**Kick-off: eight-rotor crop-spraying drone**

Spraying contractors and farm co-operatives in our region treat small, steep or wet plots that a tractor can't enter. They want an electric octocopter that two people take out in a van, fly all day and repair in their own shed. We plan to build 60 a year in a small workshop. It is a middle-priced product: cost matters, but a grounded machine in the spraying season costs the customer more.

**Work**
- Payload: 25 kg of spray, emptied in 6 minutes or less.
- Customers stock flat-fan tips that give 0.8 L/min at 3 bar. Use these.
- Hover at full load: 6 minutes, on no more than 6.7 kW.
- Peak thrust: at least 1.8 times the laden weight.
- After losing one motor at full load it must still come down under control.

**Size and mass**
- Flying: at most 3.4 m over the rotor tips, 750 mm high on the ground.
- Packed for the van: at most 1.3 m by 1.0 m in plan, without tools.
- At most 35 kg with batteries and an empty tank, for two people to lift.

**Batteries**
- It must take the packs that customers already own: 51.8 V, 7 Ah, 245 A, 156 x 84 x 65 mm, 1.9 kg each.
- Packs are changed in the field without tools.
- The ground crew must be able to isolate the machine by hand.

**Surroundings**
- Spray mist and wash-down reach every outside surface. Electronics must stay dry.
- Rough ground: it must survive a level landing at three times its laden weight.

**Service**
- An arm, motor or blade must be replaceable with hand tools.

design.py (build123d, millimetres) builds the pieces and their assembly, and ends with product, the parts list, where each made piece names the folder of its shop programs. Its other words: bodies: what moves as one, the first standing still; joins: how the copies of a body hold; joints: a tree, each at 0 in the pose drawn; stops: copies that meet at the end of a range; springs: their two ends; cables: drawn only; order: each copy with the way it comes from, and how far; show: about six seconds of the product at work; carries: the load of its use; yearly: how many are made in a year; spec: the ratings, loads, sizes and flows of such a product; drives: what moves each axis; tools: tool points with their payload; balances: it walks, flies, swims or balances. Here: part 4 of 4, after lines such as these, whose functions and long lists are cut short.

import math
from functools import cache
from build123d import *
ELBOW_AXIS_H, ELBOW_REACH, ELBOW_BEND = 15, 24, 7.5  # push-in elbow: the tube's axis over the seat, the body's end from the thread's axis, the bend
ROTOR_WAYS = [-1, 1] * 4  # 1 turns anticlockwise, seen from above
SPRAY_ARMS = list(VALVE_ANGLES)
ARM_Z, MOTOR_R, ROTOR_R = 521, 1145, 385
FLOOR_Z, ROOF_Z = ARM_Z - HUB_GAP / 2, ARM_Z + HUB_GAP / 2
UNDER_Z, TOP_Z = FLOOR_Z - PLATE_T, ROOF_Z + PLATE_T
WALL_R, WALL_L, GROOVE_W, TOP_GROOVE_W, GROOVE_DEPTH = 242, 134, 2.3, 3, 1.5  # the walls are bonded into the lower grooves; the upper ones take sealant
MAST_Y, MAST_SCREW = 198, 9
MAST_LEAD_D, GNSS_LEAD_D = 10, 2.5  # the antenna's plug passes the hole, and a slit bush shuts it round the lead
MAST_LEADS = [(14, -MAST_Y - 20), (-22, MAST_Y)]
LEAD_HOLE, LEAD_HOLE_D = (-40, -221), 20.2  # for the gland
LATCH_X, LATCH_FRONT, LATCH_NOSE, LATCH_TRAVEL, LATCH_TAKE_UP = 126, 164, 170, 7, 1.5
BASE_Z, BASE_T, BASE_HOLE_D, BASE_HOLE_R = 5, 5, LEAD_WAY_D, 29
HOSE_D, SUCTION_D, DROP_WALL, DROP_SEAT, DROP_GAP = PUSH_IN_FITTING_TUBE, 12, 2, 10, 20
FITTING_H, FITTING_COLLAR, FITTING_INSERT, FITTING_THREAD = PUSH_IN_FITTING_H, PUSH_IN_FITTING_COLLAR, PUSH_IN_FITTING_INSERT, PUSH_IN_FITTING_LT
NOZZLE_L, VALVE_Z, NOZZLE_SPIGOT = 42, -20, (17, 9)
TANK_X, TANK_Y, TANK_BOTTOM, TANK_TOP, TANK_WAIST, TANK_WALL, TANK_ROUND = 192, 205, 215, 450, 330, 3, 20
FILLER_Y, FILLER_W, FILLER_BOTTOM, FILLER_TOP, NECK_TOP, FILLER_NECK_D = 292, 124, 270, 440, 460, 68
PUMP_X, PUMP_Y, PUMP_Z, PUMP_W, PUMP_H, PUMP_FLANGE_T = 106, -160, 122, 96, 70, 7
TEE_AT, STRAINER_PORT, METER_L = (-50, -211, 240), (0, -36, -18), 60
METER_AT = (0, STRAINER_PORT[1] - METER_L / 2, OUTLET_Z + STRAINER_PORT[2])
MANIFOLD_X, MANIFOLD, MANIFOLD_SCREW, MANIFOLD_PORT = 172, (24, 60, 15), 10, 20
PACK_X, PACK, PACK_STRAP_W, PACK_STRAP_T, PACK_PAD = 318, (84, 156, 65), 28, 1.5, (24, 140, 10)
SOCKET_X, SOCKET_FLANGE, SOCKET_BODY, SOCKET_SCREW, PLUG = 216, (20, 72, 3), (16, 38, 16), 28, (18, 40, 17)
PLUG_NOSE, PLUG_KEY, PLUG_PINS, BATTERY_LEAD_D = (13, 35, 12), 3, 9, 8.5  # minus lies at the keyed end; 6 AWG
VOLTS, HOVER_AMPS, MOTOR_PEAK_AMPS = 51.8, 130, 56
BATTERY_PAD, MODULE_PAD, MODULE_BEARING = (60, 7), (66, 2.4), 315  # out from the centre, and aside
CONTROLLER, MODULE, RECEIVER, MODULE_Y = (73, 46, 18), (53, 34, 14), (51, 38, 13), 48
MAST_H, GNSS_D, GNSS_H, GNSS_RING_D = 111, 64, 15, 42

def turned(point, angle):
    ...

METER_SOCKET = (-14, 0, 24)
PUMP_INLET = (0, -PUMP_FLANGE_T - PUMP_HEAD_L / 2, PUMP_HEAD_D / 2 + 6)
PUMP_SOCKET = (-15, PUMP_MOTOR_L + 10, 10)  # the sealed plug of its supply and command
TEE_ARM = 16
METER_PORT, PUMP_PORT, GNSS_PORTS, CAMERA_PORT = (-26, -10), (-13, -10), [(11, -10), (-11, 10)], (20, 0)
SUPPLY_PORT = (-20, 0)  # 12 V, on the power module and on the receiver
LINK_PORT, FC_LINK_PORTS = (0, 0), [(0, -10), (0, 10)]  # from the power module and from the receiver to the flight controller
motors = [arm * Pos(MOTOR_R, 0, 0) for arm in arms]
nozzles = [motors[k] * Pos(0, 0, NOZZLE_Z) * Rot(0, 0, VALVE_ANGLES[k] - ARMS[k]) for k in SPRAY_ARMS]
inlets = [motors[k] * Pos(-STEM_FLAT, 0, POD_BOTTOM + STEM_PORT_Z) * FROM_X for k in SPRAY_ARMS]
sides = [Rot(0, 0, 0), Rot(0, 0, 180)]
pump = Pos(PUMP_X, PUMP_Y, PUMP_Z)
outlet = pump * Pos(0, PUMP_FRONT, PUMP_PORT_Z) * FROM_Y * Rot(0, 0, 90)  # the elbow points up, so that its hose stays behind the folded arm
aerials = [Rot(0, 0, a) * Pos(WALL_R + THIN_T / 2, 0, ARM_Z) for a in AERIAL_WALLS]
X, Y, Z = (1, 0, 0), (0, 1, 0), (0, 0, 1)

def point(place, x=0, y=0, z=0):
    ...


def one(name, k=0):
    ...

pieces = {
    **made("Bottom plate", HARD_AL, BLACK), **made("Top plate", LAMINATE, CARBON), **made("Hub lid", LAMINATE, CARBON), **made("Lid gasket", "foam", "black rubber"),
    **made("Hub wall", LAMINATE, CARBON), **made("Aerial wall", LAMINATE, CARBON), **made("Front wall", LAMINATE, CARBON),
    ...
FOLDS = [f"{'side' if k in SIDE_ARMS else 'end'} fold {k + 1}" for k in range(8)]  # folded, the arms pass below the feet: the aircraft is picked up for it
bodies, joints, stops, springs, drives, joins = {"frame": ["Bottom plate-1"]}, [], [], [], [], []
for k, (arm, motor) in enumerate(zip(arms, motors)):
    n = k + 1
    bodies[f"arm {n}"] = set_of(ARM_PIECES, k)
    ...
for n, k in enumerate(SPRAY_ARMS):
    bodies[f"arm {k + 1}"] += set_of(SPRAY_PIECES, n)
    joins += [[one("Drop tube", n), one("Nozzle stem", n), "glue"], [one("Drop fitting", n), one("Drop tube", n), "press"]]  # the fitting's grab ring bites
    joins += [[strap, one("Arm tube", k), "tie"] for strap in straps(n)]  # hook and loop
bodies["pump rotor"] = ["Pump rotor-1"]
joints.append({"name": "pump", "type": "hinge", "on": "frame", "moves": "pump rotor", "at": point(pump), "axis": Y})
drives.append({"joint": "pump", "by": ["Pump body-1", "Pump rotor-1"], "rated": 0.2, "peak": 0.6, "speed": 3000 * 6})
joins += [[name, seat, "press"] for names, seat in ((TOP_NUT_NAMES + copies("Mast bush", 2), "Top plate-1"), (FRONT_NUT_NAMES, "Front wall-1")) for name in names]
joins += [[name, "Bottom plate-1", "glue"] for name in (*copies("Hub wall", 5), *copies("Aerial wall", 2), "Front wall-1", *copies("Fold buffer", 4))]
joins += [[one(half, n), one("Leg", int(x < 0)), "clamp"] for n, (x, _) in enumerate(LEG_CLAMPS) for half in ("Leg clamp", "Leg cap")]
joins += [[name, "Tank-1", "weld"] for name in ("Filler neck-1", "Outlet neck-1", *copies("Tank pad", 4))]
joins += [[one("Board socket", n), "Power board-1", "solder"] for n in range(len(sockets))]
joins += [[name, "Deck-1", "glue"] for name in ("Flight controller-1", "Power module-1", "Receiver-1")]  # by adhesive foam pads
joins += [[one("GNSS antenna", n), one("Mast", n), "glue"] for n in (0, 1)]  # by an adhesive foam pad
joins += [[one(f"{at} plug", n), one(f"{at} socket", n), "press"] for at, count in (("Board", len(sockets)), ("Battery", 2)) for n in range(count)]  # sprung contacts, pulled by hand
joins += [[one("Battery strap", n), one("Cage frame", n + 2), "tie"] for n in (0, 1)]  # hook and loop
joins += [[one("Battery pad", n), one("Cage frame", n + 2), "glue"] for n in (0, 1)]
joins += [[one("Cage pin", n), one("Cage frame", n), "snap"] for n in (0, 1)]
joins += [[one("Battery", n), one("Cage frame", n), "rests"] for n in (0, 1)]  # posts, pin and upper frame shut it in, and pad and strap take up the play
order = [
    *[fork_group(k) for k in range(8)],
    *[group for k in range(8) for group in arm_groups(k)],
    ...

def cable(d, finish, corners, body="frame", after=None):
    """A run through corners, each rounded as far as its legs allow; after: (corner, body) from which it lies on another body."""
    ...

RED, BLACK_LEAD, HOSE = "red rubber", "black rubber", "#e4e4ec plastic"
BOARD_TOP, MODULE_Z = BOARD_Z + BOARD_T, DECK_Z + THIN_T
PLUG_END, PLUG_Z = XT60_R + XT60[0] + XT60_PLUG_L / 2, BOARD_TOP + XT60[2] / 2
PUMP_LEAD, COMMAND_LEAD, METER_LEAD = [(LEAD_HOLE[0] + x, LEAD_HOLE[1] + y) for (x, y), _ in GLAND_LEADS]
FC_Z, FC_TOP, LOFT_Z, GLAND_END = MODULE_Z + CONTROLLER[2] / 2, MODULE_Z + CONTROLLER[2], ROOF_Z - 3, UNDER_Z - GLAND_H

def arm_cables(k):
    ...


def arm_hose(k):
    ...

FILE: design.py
def battery_cables(side):
    """Both sides are alike, turned with their packs, keyed sockets and pads: plus lies at the socket's own +y, away from the key."""
    out = []
    for s, finish in ((1, RED), (-1, BLACK_LEAD)):
        y, plug_z, pad_x = s * PLUG_PINS, TOP_Z + SOCKET_FLANGE[2] + 11, BATTERY_PAD[0]
        outer = [(PACK_X - PACK[0] / 2, y, 492), (261, y, 506), (261, y, plug_z), (SOCKET_X + PLUG[0] / 2, y, plug_z)]
        inner = [(SOCKET_X, y, TOP_Z - SOCKET_BODY[2]), (SOCKET_X, y, 511), (165, y, 511), (120, y, 526), (pad_x, s * (BATTERY_PAD[1] + 1), 526), (pad_x, s * BATTERY_PAD[1], BOARD_TOP)]
        out += [cable(BATTERY_LEAD_D, colour, [point(side, *p) for p in run]) for run, colour in ((outer, BLACK_LEAD), (inner, finish))]
    return out


LINK_D, LINK_Z = 4, FC_TOP + 12  # the loops lie in the lid's opening


def link_cable(y, size, port):
    """A loop from the top of a unit on the deck to the top of the flight controller, plugged from above."""
    start = (LINK_PORT[0], y + LINK_PORT[1])
    return cable(LINK_D, BLACK_LEAD, [(*start, MODULE_Z + size[2]), (*start, LINK_Z), (*port, LINK_Z), (*port, FC_TOP)])


LEAD_SLEEVE = [(-12, -224, 290), (18, -222, 222), (40, -210, 209)]


def pump_run(lead):
    """From the gland down the tank's front in the sleeve, over the suction hose, and round the bracket to the pump's sealed plug."""
    aside = lead[0] - LEAD_HOLE[0]
    x, y, z = point(pump, *PUMP_SOCKET)
    return [(*lead, 445), *[(a + aside, b, c) for a, b, c in LEAD_SLEEVE], (48 + aside, PUMP_Y - 13, 209), (48 + aside, y + 24 - aside, z), (x - aside, y + 24 - aside, z), (x - aside, y, z)]


# Supply: 51.8 V (58.8 full) from two 14S 7 Ah packs in parallel: 130 A in hover, 450 A with all motors at their peak. Each pack (245 A) has 6 AWG leads, a 250 A plug,
#   which isolates the aircraft, and its own inlet on the power board. The packs' boards warn of heat and low charge, and never cut in flight.
#   Motors 1-8: 30 A rated, 56 A peak, each through a 60 A fuse and an XT60 on the board, and two 12 AWG silicone leads, to its controller in the pod;
#   three phase leads on a sealed plug; a signal lead from the flight controller. A short in one arm blows that arm's fuse only.
#   Pump: 1.2 A through a 5 A fuse from the ninth XT60; its command lead comes from the flight controller's pump port.
#   Power module: through a 2 A fuse.
# 5 V, 2 A from the power module: flight controller, and through it both GNSS antennas and the flow meter.
# 12 V, 0.5 A from the power module, on a two-core lead of its own: receiver, and through it the camera and its lamps. The aerials hang on the receiver's coaxial leads.
# There are no brakes or encoders. The radio disarms the motors; there is no stop button.
# The flight controller is set to disarm them if the signal is lost on the ground, to land with 20% left in the packs, and to keep the motor opposite a dead one at about 80 N.
cables = [
    *[lead for k in range(8) for lead in arm_cables(k)], *[lead for side in sides for lead in battery_cables(side)],
    cable(5, RED, [(-3, -PLUG_END, PLUG_Z), (-3, -85, PLUG_Z), (-8, -100, PLUG_Z), (-8, -125, PLUG_Z), (-16, -165, 522), (*PUMP_LEAD, 522), (*PUMP_LEAD, 499), *pump_run(PUMP_LEAD)]),  # pump
    cable(2.5, "grey rubber", [(*PUMP_PORT, FC_TOP), (*PUMP_PORT, LOFT_Z), (-6, -101, LOFT_Z), (-6, -130, 540), (-14, -180, 528), (*COMMAND_LEAD, 528), (*COMMAND_LEAD, 499),
                               *pump_run(COMMAND_LEAD)]),  # pump command
    cable(10, BLACK_LEAD, [(LEAD_HOLE[0], PUMP_LEAD[1], GLAND_END), (LEAD_HOLE[0], PUMP_LEAD[1], 445), *LEAD_SLEEVE]),  # the sleeve over both
    cable(2.5, BLACK_LEAD, [point(Pos(METER_AT), *METER_SOCKET), (METER_SOCKET[0], METER_AT[1], 200), (-26, -120, 204), (4, -221, 205), (-21, -222, 290), (*METER_LEAD, 445),
                            (*METER_LEAD, 499), (*METER_LEAD, 512), (-24, -170, 512), (-10, -120, LOFT_Z), (*METER_PORT, LOFT_Z), (*METER_PORT, FC_TOP)]),  # flow meter
    *[cable(2, finish, [(*pad, BOARD_TOP), (pad[0] + 8, pad[1], MODULE_Z - 4), (pad[0] + 8, -MODULE_Y + 2 * s, MODULE_Z + 7), (MODULE[0] / 2, -MODULE_Y + 2 * s, MODULE_Z + 7)])
      for s, finish in ((1, RED), (-1, BLACK_LEAD)) for pad in [turned((MODULE_PAD[0], s * MODULE_PAD[1]), MODULE_BEARING)]],  # power module
    link_cable(-MODULE_Y, MODULE, FC_LINK_PORTS[0]),  # module to controller
    link_cable(MODULE_Y, RECEIVER, FC_LINK_PORTS[1]),  # receiver to controller
    cable(2.5, BLACK_LEAD, [(SUPPLY_PORT[0], y, z) for y, z in ((-MODULE_Y, MODULE_Z + MODULE[2]), (-MODULE_Y, FC_TOP + 4), (MODULE_Y, FC_TOP + 4), (MODULE_Y, MODULE_Z + RECEIVER[2]))]),  # module to receiver
    cable(3, BLACK_LEAD, [(0, -WALL_R - 3, ARM_Z), (0, -215, ARM_Z), (7, -150, 542), (7, -100, 542), (CAMERA_PORT[0], -60, 545), (CAMERA_PORT[0], MODULE_Y, 545),
                          (CAMERA_PORT[0], MODULE_Y, MODULE_Z + RECEIVER[2])]),  # camera
    *[cable(GNSS_LEAD_D, BLACK_LEAD, [(math.copysign(9, x), s * MAST_Y, TOP_Z + MAST_H - 1), (x, (y + s * MAST_Y) / 2, 615), (x, y, 585), (x, y, ROOF_Z - 1), (x, y, 538), (port[0], s * 130, LOFT_Z),
                                      (*port, LOFT_Z), (*port, FC_TOP)]) for s, (x, y), port in zip((-1, 1), MAST_LEADS, GNSS_PORTS)],  # GNSS
    *[cable(2, BLACK_LEAD, [point(at, -8), point(at, -70), (s * 90, 82, 540), (s * 62, MODULE_Y, 538), (s * 40, MODULE_Y, MODULE_Z + 6.5), (s * RECEIVER[0] / 2, MODULE_Y, MODULE_Z + 6.5)])
      for s, at in zip((1, -1), aerials)],  # aerials
    # Spray: strainer, flow meter, pump, tee, two manifolds, six nozzles
    cable(SUCTION_D, HOSE, [(0, METER_AT[1] - METER_L / 2, METER_AT[2]), (0, PUMP_Y + 22, METER_AT[2]), (30, PUMP_Y + PUMP_INLET[1], 198), point(pump, *PUMP_INLET[:2], 198 - PUMP_Z), point(pump, *PUMP_INLET)]),

    cable(HOSE_D, HOSE, [point(outlet, x, 0, ELBOW_AXIS_H) for x in (ELBOW_REACH + FITTING_COLLAR, 66)] + [(50, TEE_AT[1] + 9, 182), (-10, *TEE_AT[1:]), (TEE_AT[0] + TEE_ARM, *TEE_AT[1:])]),
    cable(HOSE_D, HOSE, [(TEE_AT[0] - TEE_ARM, *TEE_AT[1:]), (-85, *TEE_AT[1:]), (-150, -212, 185), (-222, -195, 225), (-206, -120, 400), (-190, -80, 464), (-134, -60, 470),
                         (-134, 0, UNDER_Z - MANIFOLD[2] / 2), (MANIFOLD[0] / 2 - MANIFOLD_X, 0, UNDER_Z - MANIFOLD[2] / 2)]),
    cable(HOSE_D, HOSE, [(*TEE_AT[:2], TEE_AT[2] + TEE_ARM), (*TEE_AT[:2], 275), (-52, -214, 335), (-60, -180, 440), (-52, -150, 468), (-40, -90, 468), (134, -60, 470), (134, 0, UNDER_Z - MANIFOLD[2] / 2),
                         (MANIFOLD_X - MANIFOLD[0] / 2, 0, UNDER_Z - MANIFOLD[2] / 2)]),
    *[arm_hose(k) for k in SPRAY_ARMS],
]


def all_arms(name, value):
    return {name.format(k + 1): value for k in range(8)}


NET_GRAMS, PAYLOAD_KG, PEAK_THRUST = 26200, 25, 147
product = {
    "name": "Eight-rotor folding crop sprayer",
    "yearly": 60,
    "pieces": pieces, "bodies": bodies, "joins": joins, "joints": joints, "stops": stops, "springs": springs, "drives": drives, "cables": cables, "order": order,
    "balances": True,
    "tools": [{"on": "Tank-1", "at": [0, 0, TANK_WAIST], "payload_kg": PAYLOAD_KG}],
    "carries": [{"on": ["Tank-1"], "newtons": 10 * PAYLOAD_KG}],
    "show": [
        {"move": {**{f"rotor {k + 1}": 1080 * ROTOR_WAYS[k] for k in range(8)}, "pump": 1080}, "seconds": 3, "steady": True},
        {"move": {**all_arms("blade {}a", 90), **all_arms("blade {}b", -90), **all_arms("latch {}", LATCH_TRAVEL)}, "seconds": 0.8},
        {"move": dict.fromkeys(FOLDS, 12), "seconds": 0.8},
        {"move": dict.fromkeys(FOLDS, 0), "seconds": 0.8},
        {"move": {**all_arms("blade {}a", 0), **all_arms("blade {}b", 0), **all_arms("latch {}", 0)}, "seconds": 0.8}],
    "spec": {
        "size": [None, None, 680],
        "grams": NET_GRAMS + 2 * pieces["Battery"]["grams"],
        "volts": VOLTS, "watts": round(VOLTS * HOVER_AMPS, -2), "run_hours": 0.086,  # 5.2 minutes, with 20% left in the packs
        "loads": [{"on": one("Motor mount", k), "newtons": PEAK_THRUST, "way": Z, "at": point(motors[k], z=BASE_Z)} for k in (0, 1)]
                 + [{"in": "Tank-1", "bar": 0.05}],  # the tank is vented, and bears only its head of water
        "flows": [{"of": "water", "bar": 0.05, "in": [0, FILLER_Y, NECK_TOP - 10], "out": [0, METER_AT[1] - METER_L / 2 + 2, METER_AT[2]], "bore": 8},
                  {"of": "water", "bar": 3, "in": point(inlets[0], z=FITTING_H), "out": point(nozzles[0], z=-NOZZLE_L - 22), "bore": 3.5}]},
}
